**Product:** a small foldable camera quadcopter

**Who it is for**
- Families and first-time pilots who want to film outings. Present models in this price class are too bulky to carry, so they stay at home.

**Goals**
- It goes into a day bag and is ready in seconds without tools.
- The pilot aims the camera from level to straight down in flight and sees the picture on a phone.
- It holds its place indoors, where there is no satellite signal.
- The pilot can tell front from rear at dusk.

**Targets**
- Folded: within 170 x 130 x 65 mm.
- Take-off mass: 177 g. Never above 250 g, where many countries require registration.
- Hover: 0.24 h on a charge, at 18 W.
- Lift: at least 1.7 times the weight, for light wind.
- Motors last 300 flights.
- A 15 N sideways knock at a motor breaks nothing.
- The battery changes by hand, but a tug alone must not free it.
- A broken blade is changed at home with a small screwdriver, and cannot be fitted upside down.

**Must fit**
- 3.7 V supply, charged through micro-USB B from any 5 V phone charger.

**Environment**
- Dry weather, 0 to 40 °C, grass and dust.

**Business**
- 60,000 a year.
- Works cost: USD 24 at most, battery included.
- We are an ordinary consumer-goods maker, with a toolroom, plastics, sheet-metal and turning shops and an assembly hall. Regular suppliers cover castings, rubber, textiles, electronics, motors and cells.

The designer's answer:

Positions are in mm: x aft from the front hinges, y to the right, z up from the belly.

**What the brief asks in numbers**

- Energy: 18 W x 0.24 h = 4.3 Wh. A 3.7 V, 1,200 mAh pouch cell holds 4.44 Wh, which leaves 3% spare.
- Lift: I expect about 203 g, or 2.0 N, so each rotor carries 0.5 N in hover.
- Knock: 15 N on a motor 89 to 92 mm from its hinge is 1.3 to 1.4 N m. This sizes the hinges; flight loads are far smaller.

**Getting it into the bag**

1. *The arms fold.* The motors stand 214 apart across the front and 178 fore and aft. With 22 mm pods, fixed arms would need 236 x 200 before any blade is counted.
2. *They swing in plan, on upright hinges.* Front arms fold aft and rear arms forward, each through 130°. Folded under the belly, an arm with its rotor, 30 deep, would bring the 51 mm body to about 81, over the 65 limit.
3. *They stack.* Laid side by side, a second 13 mm beam on each flank would add about 26 mm to a folded width of 115 and break the 130 limit. So the front arms start at z 23.8, and the rear beams end at z 20.0, 0.4 under the front lugs.
4. *The rear motors stand high in their arms.* Their seat is 14.1 above the arm's underside, against 5.0 in front. At 5.0 the folded rear blades would lie at z 36.4 and run into the front hinges' lugs, which reach z 40.
5. *The blades fold too.* Each rotor is 150 across. Its two blades swing 105° each way on posts, lie back along the arm when stowed, and are pulled straight by spin.

**Lift and motors**

6. *Brushless outrunners drive the rotors directly.* Geared brushed motors are cheaper, but brushes and gears wear, and 300 flights are 72 hours. Hover needs 4.8 mN m at 5,300 rpm; the motor is rated at 5.5 and peaks at 11. At 3.3 mN m/A and 3.5 A, four motors draw 14 A, the whole aircraft at most 15, within the 16 A plug and the cell's 18 A.
7. *Hub, hub plate and blades are nylon*, for toughness when a blade strikes something. The hub slides onto a flat on the steel spindle, and only its last 1 mm is tight. Its screw draws that on, so no pressing force passes through the 5 mm bearings.

**Hinges against rocking and knocks**

8. *Post.* Each arm turns on a 5.5 mm hollow post, half in the shell below and half in the one above. One screw joins the halves.
9. *Rocking.* An O-ring under the arm, squeezed from 1.2 to 0.9, pushes it up against ribs with an estimated 22 N. The ribs reach at least 4.2 mm from the axis in any direction, so they resist 93 mN m. Hover lift gives 0.5 N x 92 = 46 mN m. Full throttle, at 1.05 N, gives 97, so the arm can rock at the peak: a stiffer O-ring is needed before release.
10. *Click.* An acetal leaf of 10 N/mm stays bent by 0.25 in its notch. That is 2.5 N on a 45° flank about 6 mm from the axis, or 15 mN m before friction, against 11 from the motor. As the leaf relaxes, the O-ring's friction, about 50, still holds.
11. *Open stop.* The lug can bear on the arm only up to 4.8 mm from the axis in front and 4.9 at the rear, so 15 N at a motor becomes at least 270 to 290 N there. A buttress backs the lug's wall, and a rib ties it to the post.

**Body and battery**

12. *The battery slides in from the tail.* A belly hatch for a 30.6 mm pack would take nearly all of the 32.6 mm flat belly, where the downward camera, vents and cooling ribs must be.
13. *Three shells.* The lower one carries video board and nose camera, the middle one roofs the battery and carries the main board, and the top one closes it. With two, nothing would part the main board from the battery that slides under it.
14. *Latch.* An acetal hairpin under the battery's cap drops two square-backed barbs, 0.8 deep, behind the sill. A finger in the belly notch lifts them.
15. *Camera.* The housing swings 90° between the nose cheeks. Even 8 g, all at the front face, 15.6 mm out, would need only 1.2 mN m; the plastic-geared servo is rated at 4. A second camera in the belly measures drift for holding position.

**Making 60,000 a year for USD 24**

Each USD 6,000 of tooling adds USD 0.10 to a unit in the first year. Moulding therefore beats cut or machined parts, and the screws in plastic form their own threads, without inserts.

- ABS, moulded: shells, arms and covers, motor caps, camera housing, battery case and cap, button, panel. Walls are mostly 1.1 to 1.3, with draft. The middle shell needs a slide on each side for its flared tail.
- Nylon, moulded: hubs, hub plates, blades.
- Acetal, moulded: detents, latch, trunnions, which flex or rub. The latch needs one slide.
- PC, moulded: lamp windows, green in front and red behind, from one tool.
- NBR, pressed: two foot pads. Foam pads are die cut.
- Bought: motors, servo, cameras, cell, connectors, O-rings, screws. Boards are etched and reflowed.

**Wires**

Three motor and two lamp wires run through each hollow beam, round the post, out of a window in the root and into a fork in the lug. The fork keeps them off the stops and the seam. Motor wires are soldered to the main board; lamps, servo and video link have plugs.

**Assembly**

1. Build each arm: motor, lamp, cover, cemented motor cap, hub, blades, plate.
2. Fit pads, video board and camera to the lower shell.
3. Lay on O-rings and arms, put the wires in their forks, and push the detents in over them.
4. Draw the leads through the deck, press on the middle shell and drive the four hinge screws.
5. Solder the leads to the main board and screw it down.
6. Fit the top cover from above, with its four screws from below.
7. Weld the battery case, glue on its cap, screw on the latch and slide it in.

For service, three screws release a rotor's plate and blades. The motor cap is cemented, so the spare part is a whole arm with its motor.

**Check against the brief**

- Folded size: met, about 151 x 115 x 58 with the blades laid back, within 170 x 130 x 65.
- 177 g: missed. I estimate 203 g, the price of walls thick enough to mould reliably. Before release the buyer must be asked to accept 203 g: walls thinned by 26 g would fill poorly and leave the rear hinge short of the 15 N knock.
- 250 g ceiling: met on that estimate.
- 0.24 h at 18 W: not shown. 0.247 h takes the cell's whole nominal charge; its yield at 4.9 A is to be worked out, and a larger cell fitted if short.
- Lift 1.7: 4 x 1.05 N / 1.99 N = 2.1 on a fresh cell; to be tested. Nearly empty, it must still give 0.85 N a rotor: work that out, and change the motor's winding if it can't.
- 300 flights: to be tested.
- 15 N knock: estimated strength is 18 N at a rear motor and 25 N at a front one; to be tested. The rear hinge is the weak spot: the stress in its lug and tie must be calculated first, and both thickened if need be.
- Camera level to straight down: met, 0 to 90°. Phone picture and position hold: to be tested.
- Front told from rear: met by lamp colour; visibility at dusk to be tested.
- Battery: changes without tools, met; the finger's force on the latch and the hold against a tug, to be tested.
- Blade change: met. A step at each post's foot accepts a blade only the right way up (inverted, it stands 0.4 too high for the plate), and pips match blades to arms.
- Folding without tools: met; the seconds it takes are to be timed.
- 3.7 V: met, by one cell. Micro-USB B: the case has its opening, but the socket isn't in the model yet and must be added. Charging time is to be tested.
- Dry weather, 0 to 40 °C, grass and dust: to be tested; vents and motors are unsealed and may need mesh, and the motors' heat at 40 °C is to be worked out.
- 60,000 a year: served by moulding.
- USD 24: not costed. Moulding, self-threading screws, hand folding and the plastic-geared servo serve it; a priced parts list must settle it.
- Pulling the battery is the only full isolation, so the instructions make it the first step of a blade change.

design.py (build123d, millimetres) builds the pieces and their assembly, and ends with product, the parts list, where each made piece names the folder of its shop programs. Its other words: bodies: what moves as one, the first standing still; joins: how the copies of a body hold; joints: a tree, each at 0 in the pose drawn; stops: copies that meet at the end of a range; cables: drawn only; order: each copy with the way it comes from, and how far; show: about six seconds of the product at work; yearly: how many are made in a year; spec: the ratings, loads, sizes and flows of such a product; drives: what moves each axis; tools: tool points with their payload; balances: it walks, flies, swims or balances. Part 1 of 3:

FILE: design.py
"""Folding camera quadcopter."""

import functools
import math

from build123d import *


# The aircraft's frame: x aft from the front hinges, y to the right, z up from the belly.
WALL, LOWER_WALL = 1.2, 1.3
DRAFT = 0.7

# Body
NOSE, CHIN, TAIL = -47.5, -9.2, 82.6
BELLY, BILGE_SLOPE = 16.3, 0.72  # half width of the flat belly; rise of the chamfers beside it
SEAM_FRONT, SEAM_REAR, SEAM_STEP = 30.0, 20.2, (18.0, 40.0)
TOP_SEAM = 42.0  # the top cover parts at the shoulder's crease
NOSE_PLAN = [(NOSE, 22.0, 6.5), (-27.0, 26.0, 60.0)]  # x, half width, corner radius
SIDE_PLAN = [(CHIN, 25.9), (18.0, 25.3), (40.0, 24.7), (76.0, 23.1), (78.0, 21.0), (78.2, 19.5), (TAIL, 19.2)]
# x, half width, half width of the bottom, bottom, top of the chamfer, radii under and over the chamfer
CHIN_ROWS = [(NOSE, 16.6, 12.6, 17.0, 20.4, 2.0, 4.0), (-47.0, 19.1, 14.0, 14.2, 18.6, 2.5, 5.0), (-45.5, 21.3, 15.4, 11.6, 16.8, 3.0, 6.0),
             (-43.0, 22.8, 16.2, 9.6, 15.0, 3.0, 7.0), (-39.0, 23.7, 16.5, 8.0, 13.6, 3.0, 7.5), (-33.0, 24.8, 16.5, 6.0, 12.0, 3.0, 7.0),
             (-26.0, 25.7, 16.5, 3.7, 10.0, 2.5, 5.5), (-18.0, 26.0, 16.3, 1.4, 7.9, 1.5, 3.0)]
CREASE = 0.8
HOOD_PLAN = [(20.0, 23.5), (46.0, 27.3, 15.0), (68.0, 26.9, 80.0), (82.0, 24.4, 20.0), (91.6, 19.2, 4.0), (95.0, 6.0, 40.0)]
HOOD_FOOT = [(20.0, 22.0), (46.0, 22.0, 15.0), (68.0, 20.4, 80.0), (82.0, 18.8, 20.0), (90.0, 15.5, 4.0), (92.5, 5.0, 35.0)]
HOOD_Z = (28.0, 40.4)  # the flare under the hood
EAVES, CEILING = 37.0, 38.4  # the hood's lower edge and its ceiling, over the battery
# x, half width and height of the shoulder's edge, of the foot of the crown's chamfer, of the crown's edge; height in the middle
TOP_ROWS = [(-49, 23.0, 42.6, 19.0, 42.9, 15.0, 43.1, 43.4), (-42, 24.5, 42.8, 20.5, 43.5, 16.0, 44.7, 45.2), (-32, 26.0, 43.0, 21.3, 44.4, 16.8, 46.5, 47.1),
            (-18, 27.0, 43.2, 21.5, 45.4, 17.3, 48.2, 48.9), (0, 26.6, 43.3, 21.0, 46.0, 17.3, 49.3, 50.0), (26, 26.0, 43.4, 21.0, 46.3, 17.5, 49.8, 50.6),
            (36, 26.8, 44.2, 23.2, 46.7, 19.8, 49.6, 50.6), (48, 28.2, 45.2, 25.8, 47.2, 22.8, 49.3, 50.5), (68, 27.8, 45.0, 25.5, 46.8, 22.6, 48.7, 49.8),
            (84, 25.6, 44.4, 23.4, 46.1, 20.5, 47.8, 48.8), (92, 22.0, 43.8, 19.8, 45.4, 17.0, 46.9, 47.7), (97, 17.5, 43.0, 15.5, 44.3, 13.0, 45.4, 46.0)]
FLANK_FIELD = (30.0, 78.2, 36.0, 7.5)  # the flank runs up into the flare under a ledge: front, rear, top, corner
FRAME = (80.6, 38.6, 3.0, 0.3)  # rebate round the battery mouth: front, top, corner, depth
DECK = 32.0  # underside of the middle shell's deck, which roofs the camera
TUNNEL_X, TUNNEL = 4.0, 17.0  # front of the battery bay, and half width of its mouth
LIP, LIP_INSET = 1.2, 1.35
BAY_X, BAY, BAY_R = -13.5, 15.9, 4.0  # camera bay: rear wall, half width, corner
NOSE_SCREW, TAIL_SCREW = (-42.0, 19.7), (87.0, 13.5)
WEDGE = (-27.0, 28.0)  # where the shoulder ahead of a front lug begins, and its half width at the lug

# Belly
FIN_COUNT, FIN_PITCH, FIN_X, FIN_HIGH = 8, 2.9, (-12.4, 54.8), 2.6
FIN = 1.3  # thick enough to fill
VENT_X, VENT_STEP, VENT_LONG, VENT_SHORT, VENT_WIDE = -3.9, 4.85, 3.7, 2.3, 1.2
VENT_LANES = [range(9), range(9), (0, 2, 3, 4, 5, 6), (0, 3, 4, 5, 6)]  # the slots of each lane, from the middle outward
TAIL_VENT = (57.9, 4.4, 5.1, 1.3)
EYE_X, EYE_RECESS, EYE_DEEP, EYE_BEVEL, EYE_HOLE = 67.0, (15.8, 6.8), 0.9, 0.4, 3.2
PAD_AT, PLINTH, PAD, PAD_SEAT, FEET = (-3.8, 14.4), (16.6, 6.0, 2.1), (14.6, 4.0), -1.5, -4.0
NOTCH_X, NOTCH, SILL = 76.0, 8.3, 8.0  # finger notch in the tail, and the sill of the battery mouth

# Hinges
HINGE_Y, REAR_X, FOLD = 36.6, 60.5, 130.0
LUG_TIP, LUG_HALF, LUG_TAPER = 44.4, 5.9, 0.265
FRONT_LUG = [(22.0, 20.4), (46.0, 20.4), (46.0, 39.2), (22.0, 42.2)]  # y, z
REAR_LUG = [(12.0, 4.2), (20.4, FEET), (24.0, FEET), (25.0, 1.5, 1.5), (46.0, 6.0), (46.0, 22.6), (29.5, 23.4), (22.0, 26.4), (12.0, 26.4)]
POST, JOURNAL, POST_HIGH, COLLAR, SLOT_PLAY = 5.5, 5.6, 5.0, 8.6, 0.2  # the journal widens from its waist
JOURNAL_DRAFT = 0.06  # on the radius, from the waist to each end
POST_SPIGOT, PUSH_FIT = (3.4, 1.0), 0.04  # diameter and length of the spigot that joins the halves of a post
RING, RING_ROOM, THRUST_RIB = (POST, 1.2), 0.9, 6.0  # O-ring under each arm, its squeezed height, and the reach of the ribs over the arm
LEAF_Y, LEAF_T, LEAF_HALF, LEAF_SPAN, LEAF_Z = 8.0, 0.9, 8.95, 7.9, (5.2, 10.2)  # detent leaf, from the hinge's axis
CLICK, PRELOAD = 0.5, 0.25  # depth of the detent's notches, and how far the leaf is still bent in them when all play is taken up
LEAF_PLAY = 0.04  # mean room behind the leaf in its drafted slot
WIRE_FORK = (2.5, 25.0, 1.3)  # a fork in each lug holds the arm's wires: its place from the hinge along x, its y, its slot
BUTTRESS = (5.9, -7.4, -1.0)  # behind each open stop: its inner face from the hinge along x, and its two ends along y
BUTTRESS_TIE = (2.8, -2.2, 2.4, 1.0)  # from the buttress to the post's collar: its start along x, its y, its thickness, its room under the arm

# Arms: length, angle to the body when open, height of the underside, depth of the beam, height of the motor floor, rise of the underside at the tip, draft
FRONT_ARM = dict(length=92.0, open=50.0, z=23.8, deep=12.2, floor=5.0, slant=0.0, draft=1.0)
REAR_ARM = dict(length=89.0, open=49.0, z=9.7, deep=10.3, floor=14.1, slant=18.0, draft=DRAFT)
BEAM, BEAM_CHAMFER, POD, NECK_R, ARM_WALL = 6.5, 2.0, 11.0, 14.0, 1.1
SLANT_FROM = 11.0  # before the motor's axis
CUP, CUP_DEEP, CUP_DRAFT = 9.45, 10.0, 0.8  # the motor's room
POD_SCREW, BEAM_SCREW, COVER_BOSS = (0.8, 7.5), 19.5, 2.4
LAMP_X, LAMP, LAMP_PEG, LAMP_BOARD, LAMP_Z = 52.5, (12.0, 6.8), 7.2, (18.0, 8.6, 0.8), 3.6
DIMPLE_X, LAMP_FIELD = 62.5, (13.0, 4.5, 1.2)  # the field on each flank beside the lamp: length, height, corner
PIPS, PIP, PIP_PITCH = {-1: 1, 1: 2}, 1.2, 2.2
STOP_WEB = (8.8, 3.2, 1.8)  # its place along the arm, the height of its arch and its thickness
WIRE_GAP = (210.0, 4.2, 4.9)  # direction, width and height of the wires' window in the root

# Motor, size 1503, and rotor; heights from the motor floor
BELL, BELL_Z, SHAFT, SHAFT_Z = 18.0, (2.8, 8.3), 2.0, (-0.9, 9.5)
SPINDLE, SPINDLE_FLAT, SPINDLE_TAPPED, SPINDLE_COLLAR = 3.0, 1.2, 5.2, (5.0, 0.5)  # the shaft's upper step, with a flat, an M1.6 hole and a collar under the hub
STATOR, STACK_Z, TEETH, POLES = 14.6, (3.4, 6.4), 9, 12
TOOTH, COIL, COIL_HALF, COIL_HEAD = 1.6, (4.1, 6.3), (1.4, 2.1), 0.8  # a tooth's width; its coil's inner and outer end, the half width at each, the height over the stack
AIR_GAP, MAGNET_GAP, MAGNET_GLUE, BELL_WALL = 0.2, 1.2, 0.03, 0.7
MOTOR_BOLTS, BASE_T, BEARING = 4.6, 2.0, (5.0, 2.3)
CROWN, CROWN_Z, CAP_RIM, CAP_SLOTS, SPIGOT = 17.4, (11.6, 17.5), 10.7, 12, 1.3
HUB_Z, HUB_T, HUB_WIDE, HUB_STEM, HUB_BAR, HUB_GAP = 19.2, 1.3, 7.6, (5.2, 12.6), 4.4, 2.4
HUB_TOP, HUB_TIGHT = HUB_Z + 2 * HUB_T + HUB_GAP, 0.06
HUB_PLAY, HUB_LAND, HUB_LEAD = 0.1, 1.0, 0.4  # play of the hub's bore on the spindle, the tight land at its top and the taper up to it
PIVOT_STEP = (4.2, 0.6)  # a shoulder at the foot of each post takes a blade only the right way up
PIVOT, PIVOT_D, BLADE_EYE, BLADE_T, SWING = 6.25, 3.0, 7.2, 2.2, 105.0
# Along the blade: station, leading edge, trailing edge, pitch angle, thickness
BLADE_ROWS = [(2.4, 2.5, -2.5, 0, 2.0), (5.5, 2.9, -3.0, 3, 2.0), (10, 4.3, -5.4, 14, 1.7), (16, 6.1, -8.6, 19, 1.4), (24, 7.3, -10.9, 17.5, 1.2),
              (34, 7.5, -11.4, 14.5, 1.1), (46, 6.7, -9.9, 12, 1.0), (58, 5.1, -6.8, 10, 0.9), (68.7, 2.9, -3.1, 8.5, 0.8)]
BLADE_EDGE, BLADE_TIP, CAMBER, BLADE_SECTIONS = 0.45, 6.0, 0.035, 15

# Nose camera, about its tilt axis
TILT_AT, TILT = (-32.0, 0.0, 18.5), 90.0
CAMERA_SEAM = -3.5
# x, half width, bottom, top, corner radius
CAMERA_FRONT = [(-15.6, 13.3, -7.6, 7.6, 4.2), (-14.6, 13.9, -8.3, 8.3, 4.0), (-11.6, 14.1, -10.2, 10.3, 3.0), (CAMERA_SEAM, 14.25, -10.4, 10.5, 3.0)]
CAMERA_BACK = [CAMERA_FRONT[-1], (7.2, 14.05, -10.2, 10.3, 3.0), (11.8, 12.8, -4.6, 5.4, 3.0)]
LENS_Y, LENS, CAMERA_SCREW = -3.0, 7.6, (10.3, -6.5)
SERVO, SERVO_Y, SERVO_SHAFT, SERVO_FLAT = (13.4, 6.2), (-2.5, 11.5), 2.8, 1.0
LEAD_WINDOW = (-7.0, 4.4, -5.6, -2.2)  # y and z of the leads' way out of the housing; it passes the servo's plug, 5.0 x 2.8
TRUNNION, TRUNNION_KEY, TRUNNION_Y = 5.4, 4.4, (12.5, 14.45, 15.5, 17.6)

# Battery
PACK_X, PACK, PACK_Z, PACK_SEAM, PACK_WALL = (4.3, 84.2), 15.3, (17.0, 31.6), 24.3, 1.1
NOSE_LEAD, DIRECTOR = (1.2, 0.6), (0.5, 0.3)  # chamfer of the case's front edges; foot and height of the lid's welding ridge
CAP_X, CAP_Z, CAP_HALF, CAP_RIDGE = TAIL + 0.1, (11.1, 36.6), 19.0, (91.5, 27.0, 12.5)
CAP_FOOT, CAP_SEAM = (85.5, 6.3), 85.2  # x and z from which the cap's lower facets rise; the line round its band
LATCH_SCREW, LATCH_END, LATCH_T, LATCH_Z, LATCH_HOLE = 82.0, 86.3, 1.3, SILL + 0.1, 3.3
LATCH_BEND, LATCH_HALF, LATCH_ROOT = 72.0, 7.2, 84.6  # middle of the hairpin's bend, its half width, the end of its fixed leg
CATCH_X, BARB, BARB_Y = 80.85, 0.8, (10.0, 12.6)  # two barbs catch behind the sill, one on each side of the notch
GRIP_X, GRIP_HIGH, LABEL, FIELD_DEEP = (42.0, 52.0), 1.6, (18.0, 68.0, 11.0), 0.15
CELL, CELL_X = (55.0, 26.0, 10.0), 26.0
CELL_PAD = (40.0, 16.0, 3.5, 2.0)  # length, width, thickness, corner; the lid squeezes it by 31%
CHARGE_BOARD, CHARGE_AT = (19.0, 27.6, 0.8), (15.1, 0.0, 20.2)
CHARGE_POST, CHARGE_STOP = 2.6, (0.05, 1.0)  # the posts under the charge board's pegs; play and thickness of the stops behind it
POWER_Y, POWER_Z, USB_Y = 5.5, 23.5, -7.5
CHARGE_LAMP, CHARGE_LAMP_HOLE = (18.4, -11.0), 1.5
BAY_RIBS = (14.0, 30.0, 44.5, 73.3)
ROOF_RIBS = (46.0, 57.0, 67.0, 77.0)
# The battery's rails. Floor and roof: y, front end, start and end of the ramp at the mouth. Sides: half width, start and end of the flare, lower edge
FLOOR_RAIL, ROOF_RAIL, SIDE_RAIL = (13.8, 12.0, 75.0, 81.6), (4.0, TUNNEL_X - 0.5, 71.0, 81.0), (15.45, 69.0, 77.0, 27.5)
RAIL_T, RAIL_PLAY, RAIL_DROP = 1.1, 0.1, 3.5
PLUG_X, PLUG_EARS, PLUG_TOP = 0.5, 7.5, 27.0

# Top
BUTTON_X, BUTTON, BUTTON_Z, BUTTON_TRAVEL = 64.0, 11.0, (46.4, 50.0), 0.25
BUTTON_PAD, BUTTON_PAD_SQUEEZED = (4.0, 4.0, 2.0, 1.0), 1.4
PANEL_X, PANEL, PANEL_Z, PANEL_PEGS = 42.0, (14.4, 23.6), (49.0, 50.4), 7.0

# Boards: length, width, thickness; middle of the underside
MAIN_BOARD, MAIN_AT = (82.0, 38.0, 1.0), (35.0, 0.0, 40.7)
MAIN_SCREWS = [(x, y) for x in (9.0, 72.5) for y in (-14.6, 14.6)]
MOTOR_PADS = {"front": (20.0, 17.2), "rear": (50.0, 17.2)}  # the middle one of three
PAD_PITCH, CELL_PADS = 5.4, [(22.6, 5.5), (22.6, -5.5)]
POLE_Y = {"plus": POWER_Y + 2.5, "minus": POWER_Y - 2.5}  # the middle of each pole's two blades, its lead and its hole in the main board
SUPPLY_X = -3.6
LAMP_PADS, RADIO_PAD, AERIAL_SOCKET = (-4.2, 1.3), (74.0, 9.0), (35.5, 5.0)
LAMP_SOCKETS = {"front": (3.9, 15.9), "rear": (63.0, 15.9)}
SERVO_SOCKET, LINK_SOCKET = (-2.9, -2.6), (-2.9, -9.9)
BAROMETER, BAROMETER_PAD = (34.0, -13.0), (7.0, 7.0, 5.5, 1.0)
VIDEO_BOARD, VIDEO_AT = (76.0, 24.0, 0.8), (32.4, 0.0, 5.3)
VIDEO_SCREWS = [(x, y) for x in (41.0, 60.5) for y in (-9.0, 9.0)]
VIDEO_PEG = (-1.0, 8.7)
VIDEO_LINK, VIDEO_FLEX = (19.0, -7.0), (3.0, 0.0)  # both sockets stand on the upper face

# Thread-forming screws: diameter, pilot, clearance, room for the head, boss
S14 = dict(d=1.4, pilot=1.1, clear=1.6, head=2.9, boss=3.1)
S17 = dict(d=1.7, pilot=1.35, clear=1.9, head=3.4, boss=3.8)
M16_CLEAR, M16_HEAD, M16_FLANGE = 1.8, 1.3, 4.4

POSED = {"front left": (0, -40, -81, 100), "front right": (0, 135, 82, -8), "rear left": (6, -90, -57, 45), "rear right": (0, -139, -100, 61)}
HEIGHT = FRONT_ARM["z"] + FRONT_ARM["floor"] + HUB_TOP + M16_HEAD
ON_BACK = Pos(0, 0, HEIGHT) * Rot(180, 0, 0)


# ---------------------------------------------------------------- outlines and plain forms

def tan(degrees):
    return math.tan(math.radians(degrees))


def polar(r, degrees):
    return r * math.cos(math.radians(degrees)), r * math.sin(math.radians(degrees))


def outline(corners, inset=0.0):
    """A closed outline through corners (u, v) or (u, v, radius), moved in by inset."""
    points = [Vector(c[0], c[1]) for c in corners]
    turn = math.copysign(1, sum(a.cross(b).Z for a, b in zip(points, points[1:] + points[:1])))
    ends = []
    for k, corner in enumerate(corners):
        a, b = (points[k] - points[k - 1]).normalized(), (points[(k + 1) % len(points)] - points[k]).normalized()
        tip = points[k] + Vector(-a.Y - b.Y, a.X + b.X) * (turn * inset / (1 + a.dot(b)))
        if len(corner) < 3:
            ends.append((tip, None, tip))
            continue
        bend = math.atan2(a.cross(b).Z, a.dot(b))
        r = max(corner[2] - inset * turn * math.copysign(1, bend), 0.25)
        reach = r * math.tan(abs(bend) / 2)
        ends.append((tip - a * reach, tip + (b - a).normalized() * (math.hypot(r, reach) - r), tip + b * reach))
    edges = []
    for (start, middle, end), following in zip(ends, ends[1:] + ends[:1]):
        edges += [Edge.make_three_point_arc(start, middle, end)] if middle is not None else []
        edges.append(Edge.make_line(end, following[0]))
    return Face(Wire(edges))


def plan(half):
    """The right half of a plan, with its mirror image."""
    return [*half, *((x, -y, *r) for x, y, *r in reversed(half))]


def section(half):
    """The right half of a cross-section, with its mirror image."""
    return [*half, *((-y, z, *r) for y, z, *r in reversed(half))]


def rect(u0, u1, v0, v1, r=None):
    return [(u, v, r) if r else (u, v) for u, v in ((u0, v0), (u1, v0), (u1, v1), (u0, v1))]


def lofted(sketches, ruled=True):
    with BuildPart() as form:
        loft(list(sketches), ruled=ruled)
    return form.part


def drafted(corners, start, end, inset=0.0, draft=DRAFT, plane=Plane.XY):
    """A prism along the plane's normal that has its outline at start and narrows toward end."""
    return lofted([plane.offset(start) * outline(corners, inset), plane.offset(end) * outline(corners, inset + abs(end - start) * tan(draft))])


def prism(corners, start, end, inset=0.0, plane=Plane.XY):
    with BuildPart() as form:
        extrude(plane.offset(start) * outline(corners, inset), end - start, dir=plane.z_dir)
    return form.part


def profile(corners, y0=-80.0, y1=80.0, inset=0.0):
    """A side view (x, z), drawn out from y0 to y1."""
    return prism(corners, -y1, -y0, inset, Plane.XZ)


def pin(u, v, start, end, d, draft=DRAFT, plane=Plane.XY):
    """A boss or core pin that is d across at its tip, which is end, and grows toward start."""
    way = Plane(plane.from_local_coords((u, v, start)), z_dir=plane.z_dir * math.copysign(1, end - start))
    high = abs(end - start)
    return Solid.make_cone(d / 2 + high * tan(draft), d / 2, high, way) if draft else Solid.make_cylinder(d / 2, high, way)


def turned(half, x=0.0, y=0.0):
    """A profile (radius, z), turned about an upright axis."""
    with BuildPart() as form:
        revolve(Plane.XZ * outline(half), Axis.Z)
    return Pos(x, y) * form.part


def pair(*shapes):
    """Each shape of the right side, and its twin on the left."""
    return [twin for shape in shapes for twin in (shape, shape.mirror(Plane.XZ))]


def even(rows, count):
    """Rows at even steps, on curves that pass through the given ones and never overshoot them."""
    steps = [math.hypot(b[0] - a[0], b[1] - a[1]) for a, b in zip(rows, rows[1:])]
    rates = [[(v - u) / h for u, v in zip(a, b)] for a, b, h in zip(rows, rows[1:], steps)]
    slopes = [rates[0], *([2 * p * q / (p + q) if p * q > 0 else 0 for p, q in zip(a, b)] for a, b in zip(rates, rates[1:])), rates[-1]]
    out = []
    for i in range(count):
        s, k = i * sum(steps) / (count - 1), 0
        while k < len(steps) - 1 and s > steps[k]:
            s, k = s - steps[k], k + 1
        t, h = s / steps[k], steps[k]
        out.append([(1 + 2 * t) * (1 - t) ** 2 * a + t * (1 - t) ** 2 * h * p + t * t * (3 - 2 * t) * b + t * t * (t - 1) * h * q
                    for a, b, p, q in zip(rows[k], rows[k + 1], slopes[k], slopes[k + 1])])
    return out


def along(rows, x):
    """The second column of rows at x, on straight lines between them."""
    a, b = next(((a, b) for a, b in zip(rows, rows[1:]) if x <= b[0]), rows[-2:])
    return a[1] + (b[1] - a[1]) * (max(min(x, b[0]), a[0]) - a[0]) / (b[0] - a[0])


# ---------------------------------------------------------------- the body's skin

SEAM = [(-70.0, SEAM_FRONT), (SEAM_STEP[0], SEAM_FRONT), (SEAM_STEP[1], SEAM_REAR), (120.0, SEAM_REAR)]
HINGES = [(0.0, FRONT_ARM, FRONT_LUG, -1), (REAR_X, REAR_ARM, REAR_LUG, 1)]  # x, arm, lug, the way along x that the arm opens


def over_seam():
    return profile([*SEAM, (120, 80), (-70, 80)])


def under_seam():
    return profile([*SEAM, (120, -30), (-70, -30)])


def hull_row(x, half):
    chamfer_top = (half - BELLY - 0.3) * BILGE_SLOPE
    return x, half, BELLY - 0.3 / BILGE_SLOPE, -0.3, chamfer_top, CREASE, CREASE


def hull_section(row, inset):
    x, half, flat, bottom, chamfer_top, r_low, r_high = row
    side = lambda z: half + (z - along(SEAM, x)) * tan(DRAFT)
    lean = tan(DRAFT) * ((x > NOTCH_X - 2) - (x <= CHIN))  # nose and tail get their draft from the sections' lean
    plane = Plane((x - lean * along(SEAM, x), 0, 0), x_dir=(0, 1, 0), z_dir=(1, 0, -lean))
    return plane * outline(section([(flat, bottom + 0.05) if inset else (flat, bottom, r_low), (side(chamfer_top), chamfer_top, r_high + inset / 2), (side(34), 34 + inset)]), inset)


@functools.cache
def hull(wall=0.0):
    """The lower body, running on past the seam; with a wall, the room inside it."""
    chin = even([*CHIN_ROWS, hull_row(*SIDE_PLAN[0])], 15)
    rows = [hull_row(*corner) for corner in SIDE_PLAN]
    if wall:
        chin = [row for row in chin if row[0] > NOSE + 5.0 * wall]
        rows = [*rows[:3], *(hull_row(x - wall * share, half) for (x, half), share in zip(SIDE_PLAN[3:], (0.5, 0.9, 0.9, 1.15)))]
    with BuildPart() as form:
        loft([hull_section(row, wall) for row in chin])
        loft([hull_section(row, wall) for row in rows], ruled=True)
        add(profile(rect(NOSE - 1, TAIL + 1, wall, 40)), mode=Mode.INTERSECT)
    return form.part


def body_plan(z):
    """The middle shell's outline at a height: it narrows from the seam upward."""
    lean = lambda x: (z - along(SEAM, x)) * tan(DRAFT)
    return plan([(x + lean(x) * ((x == NOSE) - (x > 77)), half - lean(x), *r) for x, half, *r in NOSE_PLAN + SIDE_PLAN])


def waist(z0, z1, inset=0.0):
    return lofted(Plane.XY.offset(z) * outline(body_plan(z), inset) for z in (z0, z1))


def hood(inset=0.0, top=TOP_SEAM):
    """The flared tail of the middle shell."""
    levels = ((HOOD_FOOT, HOOD_Z[0], inset * 1.1), (HOOD_PLAN, HOOD_Z[1], inset * 1.1), (HOOD_PLAN, top, inset))
    return lofted(Plane.XY.offset(z) * outline(plan(corners), i) for corners, z, i in levels)


def shoulders(start, end, inset=0.0):
    """The outline at the top seam, narrowing from start to end."""
    with BuildPart() as form:
        add(drafted([c for c in body_plan(TOP_SEAM) if c[0] < 77], start, end, inset))
        add(drafted(plan(HOOD_PLAN), start, end, inset))
    return form.part


def crown_section(row, inset):
    x, y0, z0, y1, z1, y2, z2, top = row
    half = [(y0, TOP_SEAM - 5), (y0, z0 - inset * 1.15), (y1 - inset * 0.3, z1 - inset * 1.15), (y2 - inset * 0.3, z2 - inset * 1.05)]
    with BuildSketch(Plane.YZ.offset(x)) as sketch:
        with BuildLine():
            Polyline(*((-y, z) for y, z in reversed(half)), *half)
            ThreePointArc(half[-1], (0, top - inset), (-half[-1][0], half[-1][1]))
        make_face()
    return sketch.sketch


@functools.cache
def crown(inset=0.0):
    """The top surface, reaching past the body's outline."""
    return lofted((crown_section(row, inset) for row in even(TOP_ROWS, 20)), ruled=False)


def lug_half(y):
    return LUG_HALF + (LUG_TIP - y) * LUG_TAPER


def lug(hinge, start, end):
    """A right-hand hinge lug, narrowing from the seam at start toward end."""
    x, arm, side_view, way = hinge
    corners = [(x + lug_half(12), 12), (x + LUG_HALF, LUG_TIP, 2.0), (x - LUG_HALF, LUG_TIP, 2.0)]
    if arm is FRONT_ARM:
        corners += [(x - lug_half(WEDGE[1]), WEDGE[1]), (WEDGE[0] - 4, 24.8), (WEDGE[0] - 4, 12)]
    else:
        corners += [(x - lug_half(12), 12)]
    return drafted(corners, start, end) & prism(side_view, x - 40, x + 40, plane=Plane.YZ)


def lug_room(hinge, start, end, wall=WALL, inner=13.0):
    """The hollow of a lug, with the two ribs on which the detent leaf bears."""
    x, arm, side_view, way = hinge
    ribs, waist_y = HINGE_Y - LEAF_Y - LEAF_T - 1.3, LUG_TIP - (LEAF_SPAN + WALL - LUG_HALF) / LUG_TAPER
    half = [(lug_half(inner) - WALL, inner), (lug_half(ribs) - WALL, ribs), (LEAF_SPAN, ribs + 0.05), (LEAF_SPAN, waist_y), (LUG_HALF - 0.85, LUG_TIP - WALL, 1.0)]
    reach = [(min(y, 22) - 10 if y < 23 and arm is FRONT_ARM else y, z, *r) for y, z, *r in side_view]
    return drafted([(x + u, y, *r) for u, y, *r in section(half)], start, end, wall - WALL, 0.55) & prism(reach, x - 40, x + 40, wall, Plane.YZ)


def arm_slot(hinge, start, end):
    """What the arm sweeps: its two ends are the stops."""
    x, arm, side_view, way = hinge
    flank = lambda heading, side, reach: tuple(Vector(polar(BEAM + 0.03, heading + 90 * side)) + Vector(polar(reach, heading)))[:2]
    opened, shut = arm["open"], arm["open"] + FOLD
    corners = [flank(opened, -1, 0), flank(opened, -1, 16), (14, 16), (-16, 16), flank(shut, 1, 16), flank(shut, 1, 0)]
    return drafted([(x + way * u, HINGE_Y + v) for u, v in corners], start, end, draft=-0.55)


def leaf_slot(hinge, start, end):
    x = hinge[0]
    return drafted(rect(x - LEAF_HALF - 0.05, x + LEAF_HALF + 0.05, HINGE_Y - LEAF_Y - LEAF_T, HINGE_Y - LEAF_Y + 0.15), start, end, draft=-0.55)


HINGE_SEAT = POST_HIGH - POST_SPIGOT[1] - 0.1 - WALL  # of the hinge screw's head, over the arm's underside


def hinge_recess(hinge, grow=0.0):
    x, arm, side_view, way = hinge
    return pin(x, HINGE_Y, arm["z"] - 8, arm["z"] + HINGE_SEAT + grow, S17["head"] + 2 * grow, 0.55)


def camera_bay(top, inset=0.0, draft=DRAFT):
    return drafted(plan([(-60, BAY), (BAY_X, BAY, BAY_R)]), -2, top, inset, draft)


def finger_notch(top, inset=0.0):
    return drafted(plan([(NOTCH_X, NOTCH, 2.0), (95, NOTCH)]), -1, top, inset)


def eye_recess(top, grow=0.0, bevel=0.0):
    corners = rect(EYE_X - EYE_RECESS[1] / 2, EYE_X + EYE_RECESS[1] / 2, -EYE_RECESS[0] / 2, EYE_RECESS[0] / 2, EYE_RECESS[1] / 2 - 0.1)
    return lofted(Plane.XY.offset(z) * outline(corners, -grow - flare) for z, flare in ((-1, bevel + 1), (bevel, 0), (top, 0))) if bevel else prism(corners, -1, top, -grow)


def lower_room(wall=LOWER_WALL):
    """All that the lower shell holds, the lugs' hollows included."""
    with BuildPart() as form:
        add(hull(wall))
        add(pair(*(lug_room(h, 36, -6, wall + 0.05) for h in HINGES)))
        add([camera_bay(40, -wall), finger_notch(SILL + 2, -wall), eye_recess(EYE_DEEP + wall, wall)], mode=Mode.SUBTRACT)
    return form.part


def lower_openings():
    """What is cut from the lower shell from above: arm slots, detent slots, trunnion slots, the camera lead's slot, the battery mouth."""
    key, (x, y, z) = (TRUNNION_KEY - PUSH_FIT) / 2, TILT_AT
    slots = [*(arm_slot(h, h[1]["z"] - SLOT_PLAY, 38) for h in HINGES), *(leaf_slot(h, h[1]["z"], 38) for h in HINGES),
             drafted(rect(x - key, x + key, BAY - 1.2, BAY + 2), z - TRUNNION_KEY / 2, 38, draft=-0.55)]
    return [*pair(*slots), drafted(rect(BAY_X - 1.2, BAY_X + 2, -7, 7), 23, 38, draft=-1),
            drafted(rect(NOTCH_X - 2, 90, -TUNNEL, TUNNEL), SILL, 38, draft=-DRAFT)]


def nose_recess(grow=0.0):
    return pin(*NOSE_SCREW, 4, SEAM_FRONT - WALL + grow, S14["head"] + 2 * grow, 0.55)


def vents():
    """Each belly slot's x, y, length and width."""
    slots = [(VENT_X + (k - lane % 2 / 2) * VENT_STEP, lane * FIN_PITCH * s, VENT_SHORT if (k + lane) % 2 else VENT_LONG, VENT_WIDE)
             for lane, steps in enumerate(VENT_LANES) for k in steps for s in ((1, -1) if lane else (1,))]
    return slots + [(TAIL_VENT[0], s * TAIL_VENT[1], *TAIL_VENT[2:]) for s in (1, -1)]


def cross_rib(x, corners, root, tip, thick=WALL):
    """A thin rib across the body with the outline (y, z), thickening from the height tip to the height root."""
    thin, half = thick / 2, thick / 2 + abs(tip - root) * tan(0.55)
    return prism(corners, x - 2, x + 2, plane=Plane.YZ) & profile([(x - half, root), (x + half, root), (x + thin, tip), (x - thin, tip)])


def long_rib(y, corners, root, tip, thick=RAIL_T):
    """A thin rib along the body with the outline (x, z), thickening from the height tip to the height root."""
    thin, half = thick / 2, thick / 2 + abs(tip - root) * tan(0.55)
    return profile(corners, y - 2, y + 2) & prism([(y - half, root), (y + half, root), (y + thin, tip), (y - thin, tip)], -60, 100, plane=Plane.YZ)


def lower_post(hinge):
    """A collar for the arm's O-ring, and the lower half of its journal, with a socket for the upper half."""
    x, arm, side_view, way = hinge
    seat, top, socket = arm["z"] - RING_ROOM, arm["z"] + POST_HIGH, (POST_SPIGOT[0] - PUSH_FIT) / 2
    floor = arm["z"] + HINGE_SEAT + WALL
    post = turned([(0, seat - 7), (COLLAR / 2 + 0.1, seat - 7), (COLLAR / 2, seat), (POST / 2, seat), (POST / 2 - 0.055, top - 0.4), (POST / 2 - 0.35, top),
                   (socket, top), (socket, floor), (0, floor)], x, HINGE_Y)
    return post & prism(side_view, x - 10, x + 10, WALL / 2, Plane.YZ)


def wire_fork(hinge):
    """The arm's five wires are laid into it, and it keeps them from the stops and the seam while the shells close."""
    x, arm, side_view, way = hinge
    (ahead, y, slot), low, top = WIRE_FORK, arm["z"] + 1.0, arm["z"] + 5.8
    half = [(slot / 2 + 2.1, 0), (slot / 2 + 1.8, top), (slot / 2 + 0.5, top), (slot / 2 + 0.06, top - 0.9), (slot / 2, low)]
    fork = long_rib(y, [(x - way * ahead + u, z) for u, z in section(half)], 0, top, LOWER_WALL)
    return fork & prism(side_view, x - 10, x + 10, WALL / 2, Plane.YZ)


def buttress(hinge, root):
    """It backs the wall that stops the open arm, from the seam to root in the lug's floor or roof"""
    x, arm, side_view, way = hinge
    inner, rear, front = BUTTRESS
    outer = lambda v: lug_half(HINGE_Y + v) - 0.7
    corners = [(x + way * u, HINGE_Y + v) for u, v in ((inner, rear), (inner, front), (outer(front), front), (outer(rear), rear))]
    return drafted(corners, along(SEAM, x), root, draft=-0.55) & prism(side_view, x - 20, x + 20, WALL / 2, Plane.YZ)


def buttress_tie(hinge):
    """A rib under the arm takes the stop's force back to the post"""
    x, arm, side_view, way = hinge
    start, v, thick, room = BUTTRESS_TIE
    ends, top = sorted(x + way * u for u in (start, BUTTRESS[0] + 1)), arm["z"] - room
    return long_rib(HINGE_Y + v, rect(*ends, 0, top), 0, top, thick) & prism(side_view, x - 20, x + 20, WALL / 2, Plane.YZ)


def floor_rail():
    y, front, ramp, end = FLOOR_RAIL
    top = PACK_Z[0] - RAIL_PLAY
    return long_rib(y, [(front - 0.2, 0.6), (front, top), (ramp, top), (end, top - RAIL_DROP), (end + 0.2, 0.6)], 0, top)


def bay_rib(x):
    """It ties the floor rail to the wall, well under the battery, and stands into the middle shell to locate it."""
    wall, seam, rail = along(SIDE_PLAN, x) - LOWER_WALL, along(SEAM, x), FLOOR_RAIL[0]
    return cross_rib(x, [(rail, 0.6), (BELLY, 0.6), (wall + 0.3, (wall - BELLY) * BILGE_SLOPE + 1), (wall + 0.5, seam - 0.3), (wall - 0.15, seam - 0.3), (wall - 0.2, seam + 1.4),
                         (wall - 0.7, seam + 2), (wall - 2.2, seam + 2), (wall - 2.6, 11), (rail, 11)], 0, seam + 2, 1.4)


def make_lower_shell():
    with BuildSketch(Plane.XY.offset(-0.5)) as slots:
        for x, y, length, width in vents():
            with Locations((x, y)):
                Rectangle(length, width)
        with Locations((EYE_X, 0)):
            Circle(EYE_HOLE / 2)
    obround = lambda size: [(PAD_AT[0] + u, PAD_AT[1] + v, r) for u, v, r in rect(-size[0] / 2, size[0] / 2, -size[1] / 2, size[1] / 2, size[1] / 2 - 0.05)]
    fin = profile([(FIN_X[0], 0.9), (FIN_X[0] + 0.3, -FIN_HIGH, 2.0), (FIN_X[1] - 2.2, -FIN_HIGH, 4.0), (FIN_X[1] + 0.6, 0.9)], -FIN / 2, FIN / 2)
    peg_x, peg_y = VIDEO_PEG
    with BuildPart() as shell:
        add([hull(), *pair(*(lug(h, along(SEAM, h[0]), -6) for h in HINGES))])
        add([over_seam(), camera_bay(40), finger_notch(SILL + 1), lower_room()], mode=Mode.SUBTRACT)
        add(pair(*(buttress(h, 0) for h in HINGES)))
        add(lower_openings(), mode=Mode.SUBTRACT)
        # Inside: hinge posts and their ties, wire forks, nose bosses, the battery's rails and their ribs, posts for the video board
        add([*pair(*map(lower_post, HINGES), *map(buttress_tie, HINGES), *map(wire_fork, HINGES), pin(*NOSE_SCREW, 12.0, SEAM_FRONT, S14["head"] + 2.0, 0.55) & hull(0.5), floor_rail(), *map(bay_rib, BAY_RIBS)),
             *(pin(x, y, 0.6, VIDEO_AT[2], S14["boss"]) for x, y in VIDEO_SCREWS),
             *pair(drafted(rect(peg_x - 1.1, peg_x + 1.1, peg_y - 0.8, peg_y + 0.8), 0.6, VIDEO_AT[2]), pin(peg_x, peg_y, VIDEO_AT[2], VIDEO_AT[2] + 1.0, 1.3, 0))])
        # Belly: cooling ribs and the plinths of the pads
        add([*(place * fin for place in GridLocations(0, FIN_PITCH, 1, FIN_COUNT)), *pair(prism(obround(PLINTH), -PLINTH[2], 0.9))])
        # Screw holes, the pads' seats and the recess of the downward camera
        add([*pair(nose_recess(), *map(hinge_recess, HINGES), pin(*NOSE_SCREW, 20, 40, S14["clear"], 0), *(pin(h[0], HINGE_Y, 0, 40, S17["clear"], 0) for h in HINGES),
                   prism(obround(PAD), FEET, PAD_SEAT, -0.05)),
             *(pin(x, y, VIDEO_AT[2], 1.0, S14["pilot"], 0) for x, y in VIDEO_SCREWS), eye_recess(EYE_DEEP, bevel=EYE_BEVEL)], mode=Mode.SUBTRACT)
        extrude(slots.sketch, 3.0, mode=Mode.SUBTRACT)
    return shell.part


def make_foot_pad():
    with BuildPart() as pad:
        with BuildSketch():
            SlotOverall(*PAD)
        extrude(amount=FEET - PAD_SEAT)
        fillet(pad.edges().group_by(Axis.Z)[0], 0.9)
    return pad.part


NOTCH_APEX, NOTCH_Z = BEAM - CLICK - 0.2, LEAF_Z[0] + 0.1  # where the flanks of an arm's notch would meet, at its floor


def tooth_section(z, back=0.0):
    """The tooth leans with the notch's draft, and reaches into it by the preload and all the play of journal and slot."""
    apex = NOTCH_APEX - (z - NOTCH_Z) * tan(0.55) * math.sqrt(2)
    tip = LEAF_Y - apex + PRELOAD + (JOURNAL - POST) / 2 + JOURNAL_DRAFT + LEAF_PLAY - back
    return Plane.XY.offset(z) * outline([(-1.1, -0.3), (1.1, -0.3), (1.0, tip - 1.0), (0, tip, 0.35), (-1.0, tip - 1.0)])


def make_detent():
    """A leaf of 10 N/mm between two ribs of the lug; its tooth clicks into the arm's root. It goes in after the arm, astride the wires, on the tooth's ramp.
    It holds 24 mN m without moving and lets go near 60, stressed to 44 MPa; the O-ring adds about 50 to each. Its face is at y = 0"""
    low, high = LEAF_Z
    with BuildPart() as leaf:
        with BuildSketch(Plane.XZ):
            add(outline(section([(LEAF_HALF, high), (LEAF_HALF, 0.4), (LEAF_HALF - 0.4, 0), (LEAF_SPAN - 1.2, 0), (LEAF_SPAN - 1.2, low, 1.0)])))
        extrude(amount=LEAF_T)
        loft([tooth_section(low + 0.3, 0.9), tooth_section(low + 1.8), tooth_section(high)], ruled=True)
    return leaf.part


def make_hinge_ring():
    bore, cord = RING
    with BuildPart() as ring:
        Torus((bore + cord) / 2, cord / 2)
    return ring.part


def bay_side():
    """Half width of the battery bay along x: the side rails, which flare toward the mouth."""
    half, flare, mouth, low = SIDE_RAIL
    return [(TUNNEL_X, half), (flare, half), (mouth, TUNNEL), (TAIL + 2, TUNNEL)]


def tunnel(wall=0.0):
    """The battery bay under the middle shell's roof, and the porch over the battery's cap; with a wall, their outside."""
    with BuildPart() as form:
        add(drafted(plan(bay_side()), SEAM_REAR - 1, CEILING + wall, -wall - 0.1))
        add(drafted(plan([(TAIL - 1, TUNNEL - 2), (TAIL + 0.3, TUNNEL - 2), (TAIL + 0.3, 20.6), (89.8, 16.8, 3.0), (92.9, 5.5, 35.0)]), EAVES - 1, CEILING + wall, -wall))
    return form.part


def porch(wall=0.0):
    """What is open behind the middle shell's tail, under the hood."""
    return drafted([(TAIL - 0.7, -32), (TAIL - 0.1, -15), (TAIL - 0.1, 15), (TAIL - 0.7, 32), (110, 32), (110, -32)], 15, EAVES + wall, -wall)


def flanks():
    """Waist and hood. Over the rear lugs the flank runs up into the flare, and its step curves forward into a ledge."""
    front, rear, top, corner = FLANK_FIELD
    body, field = waist(SEAM_REAR - 1, TOP_SEAM), profile([(front, HOOD_Z[0] - 2), (rear, HOOD_Z[0] - 2), (rear, top, corner), (front, top)])
    bend = profile(rect(rear - corner + 1, rear + 0.1, top - corner + 1, top + 1)) - field - waist(SEAM_REAR - 1, TOP_SEAM, 3.0)
    return [body - bend, hood() - field]


def mouth_frame():
    front, top, corner, deep = FRAME
    return profile([(front, SEAM_REAR - 0.5), (100, SEAM_REAR - 0.5), (100, top), (front, top, corner)], -32, 32) - waist(SEAM_REAR - 1, TOP_SEAM, deep) - hood(deep)


def middle_under(wall=WALL):
    """The middle shell's hollows that open downward."""
    with BuildPart() as form:
        add(waist(SEAM_REAR - 2, DECK + WALL - wall, wall) & drafted(rect(NOSE_SCREW[0] + 2.2, NOTCH_X, -40, 40), SEAM_REAR - 3, 40))
        add(camera_bay(40, -wall), mode=Mode.SUBTRACT)
        add(pair(lug_room(HINGES[1], SEAM_REAR - 2, 30, wall, 20.0), lug_room(HINGES[0], SEAM_FRONT - 2, DECK + WALL - wall, wall, 20.0),
                 lug_room(HINGES[0], SEAM_FRONT - 2, 44, wall, 20.0) & drafted(rect(-15, 15, HINGE_Y - LEAF_Y - LEAF_T - 1.0 + wall - WALL, 50), SEAM_FRONT - 2, 44)))
        add(tunnel(WALL - wall))
    return form.part


def middle_over(wall=WALL):
    """The middle shell's hollow that opens upward."""
    top, ledge = TOP_SEAM + 1, FLANK_FIELD[2] + wall
    with BuildPart() as form:
        add(drafted([c for c in body_plan(TOP_SEAM) if c[0] < 77], top, DECK + wall, wall, 0.55))
        add(hood(wall, top) & profile([(0, ledge), (NOTCH_X - 3, ledge), (NOTCH_X - 1.6, DECK + wall), (110, DECK + wall), (110, top), (0, top)]))
        add([tunnel(wall), drafted(rect(TAIL - 1.2 - wall, 110, -40, 40), DECK, CEILING + wall)], mode=Mode.SUBTRACT)
    return form.part


def middle_openings():
    """What is cut from the middle shell from below: the camera bay, the arm slots and the detent slots."""
    x, arm, side_view, way = HINGES[0]
    arch = prism(section([(BAY + 1, 20), (BAY - 0.36, SEAM_FRONT - 1), (BAY - 0.4, DECK, 1.9)]), -60, 0, plane=Plane.YZ)
    return [camera_bay(DECK + 1) & arch, *pair(arm_slot(HINGES[0], arm["z"] + arm["deep"] + SLOT_PLAY, SEAM_FRONT - 2), leaf_slot(HINGES[0], arm["z"] + LEAF_Z[1] + 0.3, SEAM_FRONT - 2))]


def deck_windows():
    """Ways for the wires, and windows under the main board."""
    ways = [prism(rect(-5, 13, 17.2, 23.6, 1.0), DECK - 1, DECK + 2), prism(rect(50, 66, 17.2, 22.2, 1.0), DECK - 1, DECK + 2)]
    rail = ROOF_RAIL[0]
    lanes = [(-12.4, -rail - 1.4), (1.4 - rail, rail - 1.4), (rail + 1.4, 12.4)]
    windows = [prism(rect(x, x + 13, *lane, 2.0), CEILING - 1, CEILING + 2) for x in (16, 31.5) for lane in lanes]
    return [*pair(*ways), *windows, prism(rect(-11.4, -3.2, -13, 11, 1.0), DECK - 1, DECK + 2)]


def upper_post(hinge):
    """The upper half of an arm's journal, with its spigot and the pilot hole of the hinge screw. The arm bears on its collar and four ribs."""
    x, arm, side_view, way = hinge
    low, high, roof = arm["z"] + POST_HIGH, arm["z"] + arm["deep"], along(side_view[3:1:-1] if arm is FRONT_ARM else side_view[6:4:-1], HINGE_Y) - 0.6
    pilot, spigot, tip = S17["pilot"] / 2, POST_SPIGOT[0] / 2, low - POST_SPIGOT[1]
    rib = drafted(rect(POST / 2, THRUST_RIB, -0.5, 0.5), high, roof + 1, draft=-0.55)
    with BuildPart() as post:
        add([Pos(x, HINGE_Y) * rib.rotate(Axis.Z, angle) for angle in range(45, 360, 90)])
        add(prism(side_view, x - 10, x + 10, WALL / 2, Plane.YZ), mode=Mode.INTERSECT)
        add(turned([(0, high + 0.6), (pilot, high + 0.6), (pilot, tip), (spigot - 0.3, tip), (spigot, tip + 0.3), (spigot, low), (POST / 2 - 0.4, low), (POST / 2 - 0.08, low + 0.4),
                    (POST / 2, high), (COLLAR / 2 - 0.9, high), (COLLAR / 2 - 0.8, roof), (0, roof)], x, HINGE_Y))
    return post.part


def roof_rail():
    y, front, ramp, end = ROOF_RAIL
    low, root = PACK_Z[1] + RAIL_PLAY, CEILING + 0.5
    return long_rib(y, [(front, root), (front + 1.0, low), (ramp, low), (end, root)], root, low, 1.0)


def side_rails():
    """The bay's walls, carried on under the deck."""
    half, flare, mouth, low = SIDE_RAIL
    return drafted(plan([(x, y + WALL) for x, y in ((TUNNEL_X + 2, half), (flare, half), (mouth, TUNNEL))]), DECK + 0.5, low) - tunnel()


def roof_rib(x):
    """A gusset between the bay's wall and its ceiling, clear of the battery."""
    wall = along(bay_side(), x)
    return cross_rib(x, [(wall + 0.4, DECK + 0.4), (wall + 0.4, CEILING + 0.5), (wall - 3.6, CEILING + 0.5), (wall + 0.1, DECK + 0.4)], CEILING + 0.5, DECK)


def make_middle_shell():
    key, (tilt_x, _, tilt_z) = TRUNNION_KEY / 2, TILT_AT
    peg = [(TAIL - 3.7, TUNNEL - 0.9), (TAIL - 1.7, TUNNEL), (TAIL - 1.7, TUNNEL + 1.0), (TAIL - 3.7, TUNNEL + 1.0)]
    ears = [(PLUG_X, POWER_Y + s * PLUG_EARS) for s in (1, -1)]
    with BuildPart() as shell:
        add([*flanks(), *pair(*(lug(h, along(SEAM, h[0]), TOP_SEAM - 0.2) for h in HINGES))])
        add([under_seam(), porch(), mouth_frame(), middle_under()], mode=Mode.SUBTRACT)
        add(pair(buttress(HINGES[0], TOP_SEAM)))
        add([middle_over(), *middle_openings(), *deck_windows()], mode=Mode.SUBTRACT)
        add(side_rails())
        # Journals, tongues that clamp the trunnions, pegs at the tail, rails and ribs over the battery, and bosses for the tail screws, main board and battery plug
        add([*pair(*map(upper_post, HINGES), drafted(rect(tilt_x - key, tilt_x + key, BAY - 0.35, BAY + 1.15), DECK + 0.5, tilt_z + key - PUSH_FIT, draft=0.55),
                   drafted(peg, CEILING + 0.5, SEAM_REAR - 2.5, draft=0.55), pin(*TAIL_SCREW, CEILING + 0.5, CEILING - 0.3, 4.4, 0), roof_rail(), *map(roof_rib, ROOF_RIBS)),
             *(pin(x, y, CEILING - 2.8, MAIN_AT[2], S14["boss"] + 0.4, 0) for x, y in MAIN_SCREWS),
             *(pin(x, y, DECK + 0.5, PLUG_TOP, S14["boss"]) for x, y in ears)])
        add([*(pin(x, y, MAIN_AT[2], CEILING - 1.4, S14["pilot"], 0) for x, y in MAIN_SCREWS), *(pin(x, y, PLUG_TOP, DECK - 0.5, S14["pilot"], 0) for x, y in ears),
             *pair(pin(*TAIL_SCREW, 30, 45, S14["clear"], 0), pin(*NOSE_SCREW, 25, 45, S14["clear"], 0))], mode=Mode.SUBTRACT)
    return shell.part


def top_room(wall=WALL):
    with BuildPart() as form:
        add(crown(wall))
        add(shoulders(TOP_SEAM - 3, 53, LIP_INSET + wall), mode=Mode.INTERSECT)
        add(panel_recess(wall), mode=Mode.SUBTRACT)
    return form.part

def panel_recess(grow=0.0):
    return prism(rect(PANEL_X - PANEL[0] / 2, PANEL_X + PANEL[0] / 2, -PANEL[1] / 2, PANEL[1] / 2, 2.6), PANEL_Z[0] - grow, 55, -0.8 - grow)


def button_bore():
    r = BUTTON / 2 + 0.15
    return turned([(0, 44), (r, 44), (r, BUTTON_Z[1] - 0.8), (r + 1.6, BUTTON_Z[1] + 0.8), (0, BUTTON_Z[1] + 0.8)], BUTTON_X)


def make_top_cover():
    bosses = [(*NOSE_SCREW, DECK + WALL, TOP_SEAM + 1.0), (*TAIL_SCREW, CEILING + WALL, 47.0)]
    with BuildPart() as cover:
        add(crown())
        add(shoulders(TOP_SEAM, 53), mode=Mode.INTERSECT)
        add(shoulders(TOP_SEAM, TOP_SEAM - LIP, LIP_INSET))
        add([top_room(), panel_recess()], mode=Mode.SUBTRACT)
        # Screw bosses, the button's guide and the sockets of the panel's pegs
        add([*pair(*(pin(x, y, head, foot, S14["boss"] - 0.2, 0.55) for x, y, foot, head in bosses), pin(PANEL_X, PANEL_PEGS, PANEL_Z[0] - 0.5, PANEL_Z[0] - 2.8, 4.4, 0)),
             pin(BUTTON_X, 0, BUTTON_Z[1] - 0.8, BUTTON_Z[0], BUTTON + 2.8, 0)])
        add([*pair(*(pin(x, y, foot, foot + 6.2, S14["pilot"], 0) for x, y, foot, head in bosses), pin(PANEL_X, PANEL_PEGS, 44, PANEL_Z[0], 2.0, 0)), button_bore()], mode=Mode.SUBTRACT)
    return cover.part


def make_top_panel():
    with BuildPart() as panel:
        with BuildSketch():
            RectangleRounded(*PANEL, 2.6)
        extrude(amount=PANEL_Z[1] - PANEL_Z[0])
        chamfer(panel.edges().group_by(Axis.Z)[-1], 0.4)
        add(pair(turned([(0, 0), (0.97, 0), (0.95, -2.4), (0.7, -2.8), (0, -2.8)], 0, PANEL_PEGS)))
    return panel.part


SWITCH_TOP = MAIN_AT[2] + MAIN_BOARD[2] + 1.5


def make_button():
    r, high, stem = BUTTON / 2, BUTTON_Z[1] - BUTTON_Z[0], SWITCH_TOP + BUTTON_PAD_SQUEEZED - BUTTON_Z[0]
    with BuildPart() as button:
        with BuildSketch(Plane.XZ):
            add(outline([(0, stem), (1.0, stem), (1.2, high - 1.1), (r - 1.1, high - 1.1), (r - 1.0, -1), (r + 1.1, -1), (r + 1.1, 0), (r, 0), (r - 0.05, high, 0.6), (0, high)]))
        revolve(axis=Axis.Z)
    return button.part


# ---------------------------------------------------------------- arms: the hinge's axis at the origin, the motor along +x

def arm_outline(arm, z, inset=0.0):
    """Root, beam, flared neck and pod, at a height over the arm's underside."""
    inset += z * tan(arm["draft"])
    length, beam, pod, neck = arm["length"], BEAM - inset, POD - inset, NECK_R + inset
    lean = math.degrees(math.acos((BEAM + NECK_R) / (POD + NECK_R)))
    start = length - polar(POD + NECK_R, lean)[1]
    on_neck = lambda a, s: (start + polar(neck, a)[1], s * (BEAM + NECK_R - polar(neck, a)[0]))
    with BuildSketch(Plane.XY.offset(z)) as sketch:
        with BuildLine():
            ThreePointArc((0, beam), (-beam, 0), (0, -beam))
            ThreePointArc(on_neck(lean, 1), (length + pod, 0), on_neck(lean, -1))
            for s in (1, -1):
                Line((0, s * beam), on_neck(0, s))
                ThreePointArc(on_neck(0, s), on_neck(lean / 2, s), on_neck(lean, s))
        make_face()
    return sketch.sketch


def underside(arm, x):
    return max(x - arm["length"] + SLANT_FROM, 0) * tan(arm["slant"])


def under_arm(arm, rise=0.0):
    """All that lies under the arm's underside, raised by rise."""
    knee, tip = arm["length"] - SLANT_FROM, arm["length"] + 40
    bend = [(knee - rise * tan(arm["slant"] / 2), rise, 6.0)] if arm["slant"] else []
    return profile([(-40, -30), (-40, rise), *bend, (tip, underside(arm, tip) + rise / math.cos(math.radians(arm["slant"]))), (tip, -30)], -50, 50)


def cover_screws(arm):
    """x, y and the height at which each boss of the cover meets the arm's."""
    spots = [(arm["length"] - BEAM_SCREW, 0), *((arm["length"] + POD_SCREW[0], s * POD_SCREW[1]) for s in (1, -1))]
    return [(x, y, underside(arm, x + 1.4) + COVER_BOSS) for x, y in spots]


def motor_screws():
    return [polar(MOTOR_BOLTS, a) for a in (0, 120, 240)]


def pod_radius(arm, z):
    return POD - z * tan(arm["draft"])


def cup(arm, grow=0.0):
    return pin(arm["length"], 0, arm["floor"] + CUP_DEEP + 1, arm["floor"] - grow, 2 * (CUP + grow), CUP_DRAFT)


def arm_room(arm, wall=ARM_WALL):
    knee = arm["deep"] - BEAM_CHAMFER - 0.42 * wall
    with BuildPart() as form:
        loft([arm_outline(arm, -1, wall), arm_outline(arm, knee, wall), arm_outline(arm, arm["deep"] - wall, BEAM_CHAMFER + 0.42 * wall)], ruled=True)
        if arm["floor"] > knee:
            add(pin(arm["length"], 0, knee - 0.5, arm["floor"] - wall, 2 * (pod_radius(arm, arm["floor"]) - wall - 0.14), 1.0))
        else:
            add(cup(arm, wall), mode=Mode.SUBTRACT)
    return form.part


def wire_window(hand):
    angle, wide, high = WIRE_GAP
    return drafted(rect(BEAM - 1.9, BEAM + 1, -wide / 2, wide / 2), -1, high, draft=1).rotate(Axis.Z, hand * angle)


def wire_hole(arm):
    return prism(rect(arm["length"] - CUP + 0.5, arm["length"] - 6.0, -2.0, 2.0, 0.8), arm["floor"] - 2, arm["floor"] + 1)


def lamp_fields(arm):
    long, high, corner = LAMP_FIELD
    sides = prism(section([(BEAM + FIELD_DEEP, 0), (BEAM + FIELD_DEEP - (high + 1) * tan(arm["draft"]), high + 1)]), 0, arm["length"], plane=Plane.YZ)
    return sides & profile([(LAMP_X + u, *rest) for u, *rest in section([(long / 2, 0), (long / 2 - 0.1, high, corner)])])


def arm_body(arm, hand):
    """hand is 1 if the arm folds clockwise, seen from above, and -1 if it folds the other way; its rotor has the same hand."""
    length, deep, floor = arm["length"], arm["deep"], arm["floor"]
    knee, top, notches = deep - BEAM_CHAMFER, floor + CUP_DEEP, (hand * (270 - FOLD), hand * 270)
    with BuildPart() as body:
        loft([arm_outline(arm, 0), arm_outline(arm, knee), arm_outline(arm, deep, BEAM_CHAMFER)], ruled=True)
        add([pin(0, 0, knee, deep, 2 * (BEAM - deep * tan(arm["draft"]) - 0.02), arm["draft"]), pin(length, 0, knee, top, 2 * (pod_radius(arm, top) - 0.02), arm["draft"])])
        add(lamp_fields(arm))
        add([arm_room(arm), cup(arm)], mode=Mode.SUBTRACT)
        # Journal, screw bosses, and stubs on the walls for the cover and the lamp board
        add(turned([(0, 0), (JOURNAL / 2 + 1.0, 0), (JOURNAL / 2 + 1.1, deep - 0.5), (0, deep - 0.5)]))
        for x, y, z in cover_screws(arm):
            r = S14["boss"] / 2
            add(drafted(rect(x - r, x + r, *sorted((y - math.copysign(r, y), math.copysign(POD + 1, y))), r - 0.05), z, floor - 0.5, draft=-DRAFT) & pin(length, 0, 0, floor, 2 * POD - 1.4)
                if y else pin(x, y, deep - 0.5, z, 2 * r))
        backing = drafted(rect(JOURNAL / 2 + 0.5, BEAM - 0.6, -1.0, 1.0), LEAF_Z[0] - 0.7, deep - 0.5, draft=-DRAFT)
        add([backing.rotate(Axis.Z, angle) for angle in notches])
        # Webs carry the stops' force from wall to wall, and arch over the wires
        web_x, arch, thick = STOP_WEB
        web = [*section([(BEAM - 0.7, ARM_WALL), (BEAM - 0.7, knee - 0.3), (BEAM - 2.3, deep - 0.7)]), (-4.45, ARM_WALL), (-4.4, arch, 1.0), (-1.6, arch, 1.0), (-1.55, ARM_WALL)]
        add([cross_rib(web_x, [(hand * y, *rest) for y, *rest in web], deep, ARM_WALL, thick), drafted(rect(JOURNAL / 2 + 0.5, 14, -0.6, 0.6), ARM_WALL, deep - 0.5, draft=-0.55),
             drafted(rect(JOURNAL / 2 + 0.5, BEAM + 0.5, -0.6, 0.6), ARM_WALL, deep, draft=-0.55).rotate(Axis.Z, hand * 52) & arm_room(arm, 0.6)])
        for x, reach, z in ((14, 1.0, ARM_WALL), (32, 1.0, ARM_WALL), *((LAMP_X + s * 5, 2.4, LAMP_Z + LAMP_BOARD[2] + 0.05) for s in (1, -1))):
            inner = BEAM - ARM_WALL - reach
            add(pair(cross_rib(x, [(inner, z), (BEAM - 0.7, z), (BEAM - 0.7, knee - 0.3), (BEAM - 2.3, deep - 0.7), (inner - 0.3, deep - 0.7)], deep, z)))
        add(under_arm(arm), mode=Mode.SUBTRACT)
        add(turned([(0, -1), (JOURNAL / 2 + 0.3, -1), (JOURNAL / 2 + 0.3, 0), (JOURNAL / 2 + JOURNAL_DRAFT, 0.3), (JOURNAL / 2, deep / 2), (JOURNAL / 2 + JOURNAL_DRAFT, deep - 0.3),
                    (JOURNAL / 2 + 0.3, deep), (JOURNAL / 2 + 0.3, deep + 1), (0, deep + 1)]), mode=Mode.SUBTRACT)
        add([pin(x, y, z - 0.5, z + 3.7, S14["pilot"] - 0.05) for x, y, z in cover_screws(arm)], mode=Mode.SUBTRACT)
        # Motor floor: the shaft's end, three screws and the leads
        with BuildSketch(Plane.XY.offset(floor - ARM_WALL - 0.2)):
            with Locations((length, 0)):
                Circle(2.0)
                with Locations(*motor_screws()):
                    Circle(M16_CLEAR / 2)
        extrude(amount=2, mode=Mode.SUBTRACT)
        add([wire_hole(arm), wire_window(hand)], mode=Mode.SUBTRACT)
        # The detent's notches, open and folded
        notch = drafted([(NOTCH_APEX, 0, 0.4), (BEAM + 1, -CLICK - 1.2), (BEAM + 1, CLICK + 1.2)], NOTCH_Z, deep + 1, draft=-0.55)
        add([notch.rotate(Axis.Z, angle) for angle in notches], mode=Mode.SUBTRACT)
        # The pips of the blades that belong here
        add([pin(length - POD - 4 - k * PIP_PITCH, 0, deep - 0.3, deep + 0.3, PIP, 10) for k in range(PIPS[hand])])
    return body.part


def make_front_right_arm():
    return arm_body(FRONT_ARM, 1)


def make_front_left_arm():
    return arm_body(FRONT_ARM, -1)


def make_rear_right_arm():
    return arm_body(REAR_ARM, -1)


def make_rear_left_arm():
    return arm_body(REAR_ARM, 1)


def cover_recess(x, y, z, grow=0.0):
    return pin(x, y, -1, z - 1.0 + grow, S14["head"] - 0.1 + 2 * grow, 0)


def arm_cover(arm):
    edge = lofted([arm_outline(arm, -1, ARM_WALL + 0.12), arm_outline(arm, 9, ARM_WALL + 0.12)])
    with BuildPart() as cover:
        add(under_arm(arm, ARM_WALL))
        add([pin(x, y, -1, z, S14["head"] + 1.7) for x, y, z in cover_screws(arm)])
        add(edge, mode=Mode.INTERSECT)
        add(under_arm(arm), mode=Mode.SUBTRACT)
        with BuildSketch(Plane.XY.offset(-1)):
            Circle(JOURNAL / 2 + 1.15)
            with Locations((LAMP_X, 0)):
                RectangleRounded(LAMP[0] + 0.1, LAMP[1] + 0.1, 1.3)
            with Locations(*((x, y) for x, y, z in cover_screws(arm))):
                Circle(S14["clear"] / 2)
        extrude(amount=12, mode=Mode.SUBTRACT)
        add([cover_recess(*spot) for spot in cover_screws(arm)], mode=Mode.SUBTRACT)
        add(turned([(0, -1), (1.2, -1), (1.2, 0), (0.7, 0.25), (0, 0.25)], DIMPLE_X), mode=Mode.SUBTRACT)
    return cover.part


def make_front_arm_cover():
    return arm_cover(FRONT_ARM)


def make_rear_arm_cover():
    return arm_cover(REAR_ARM)
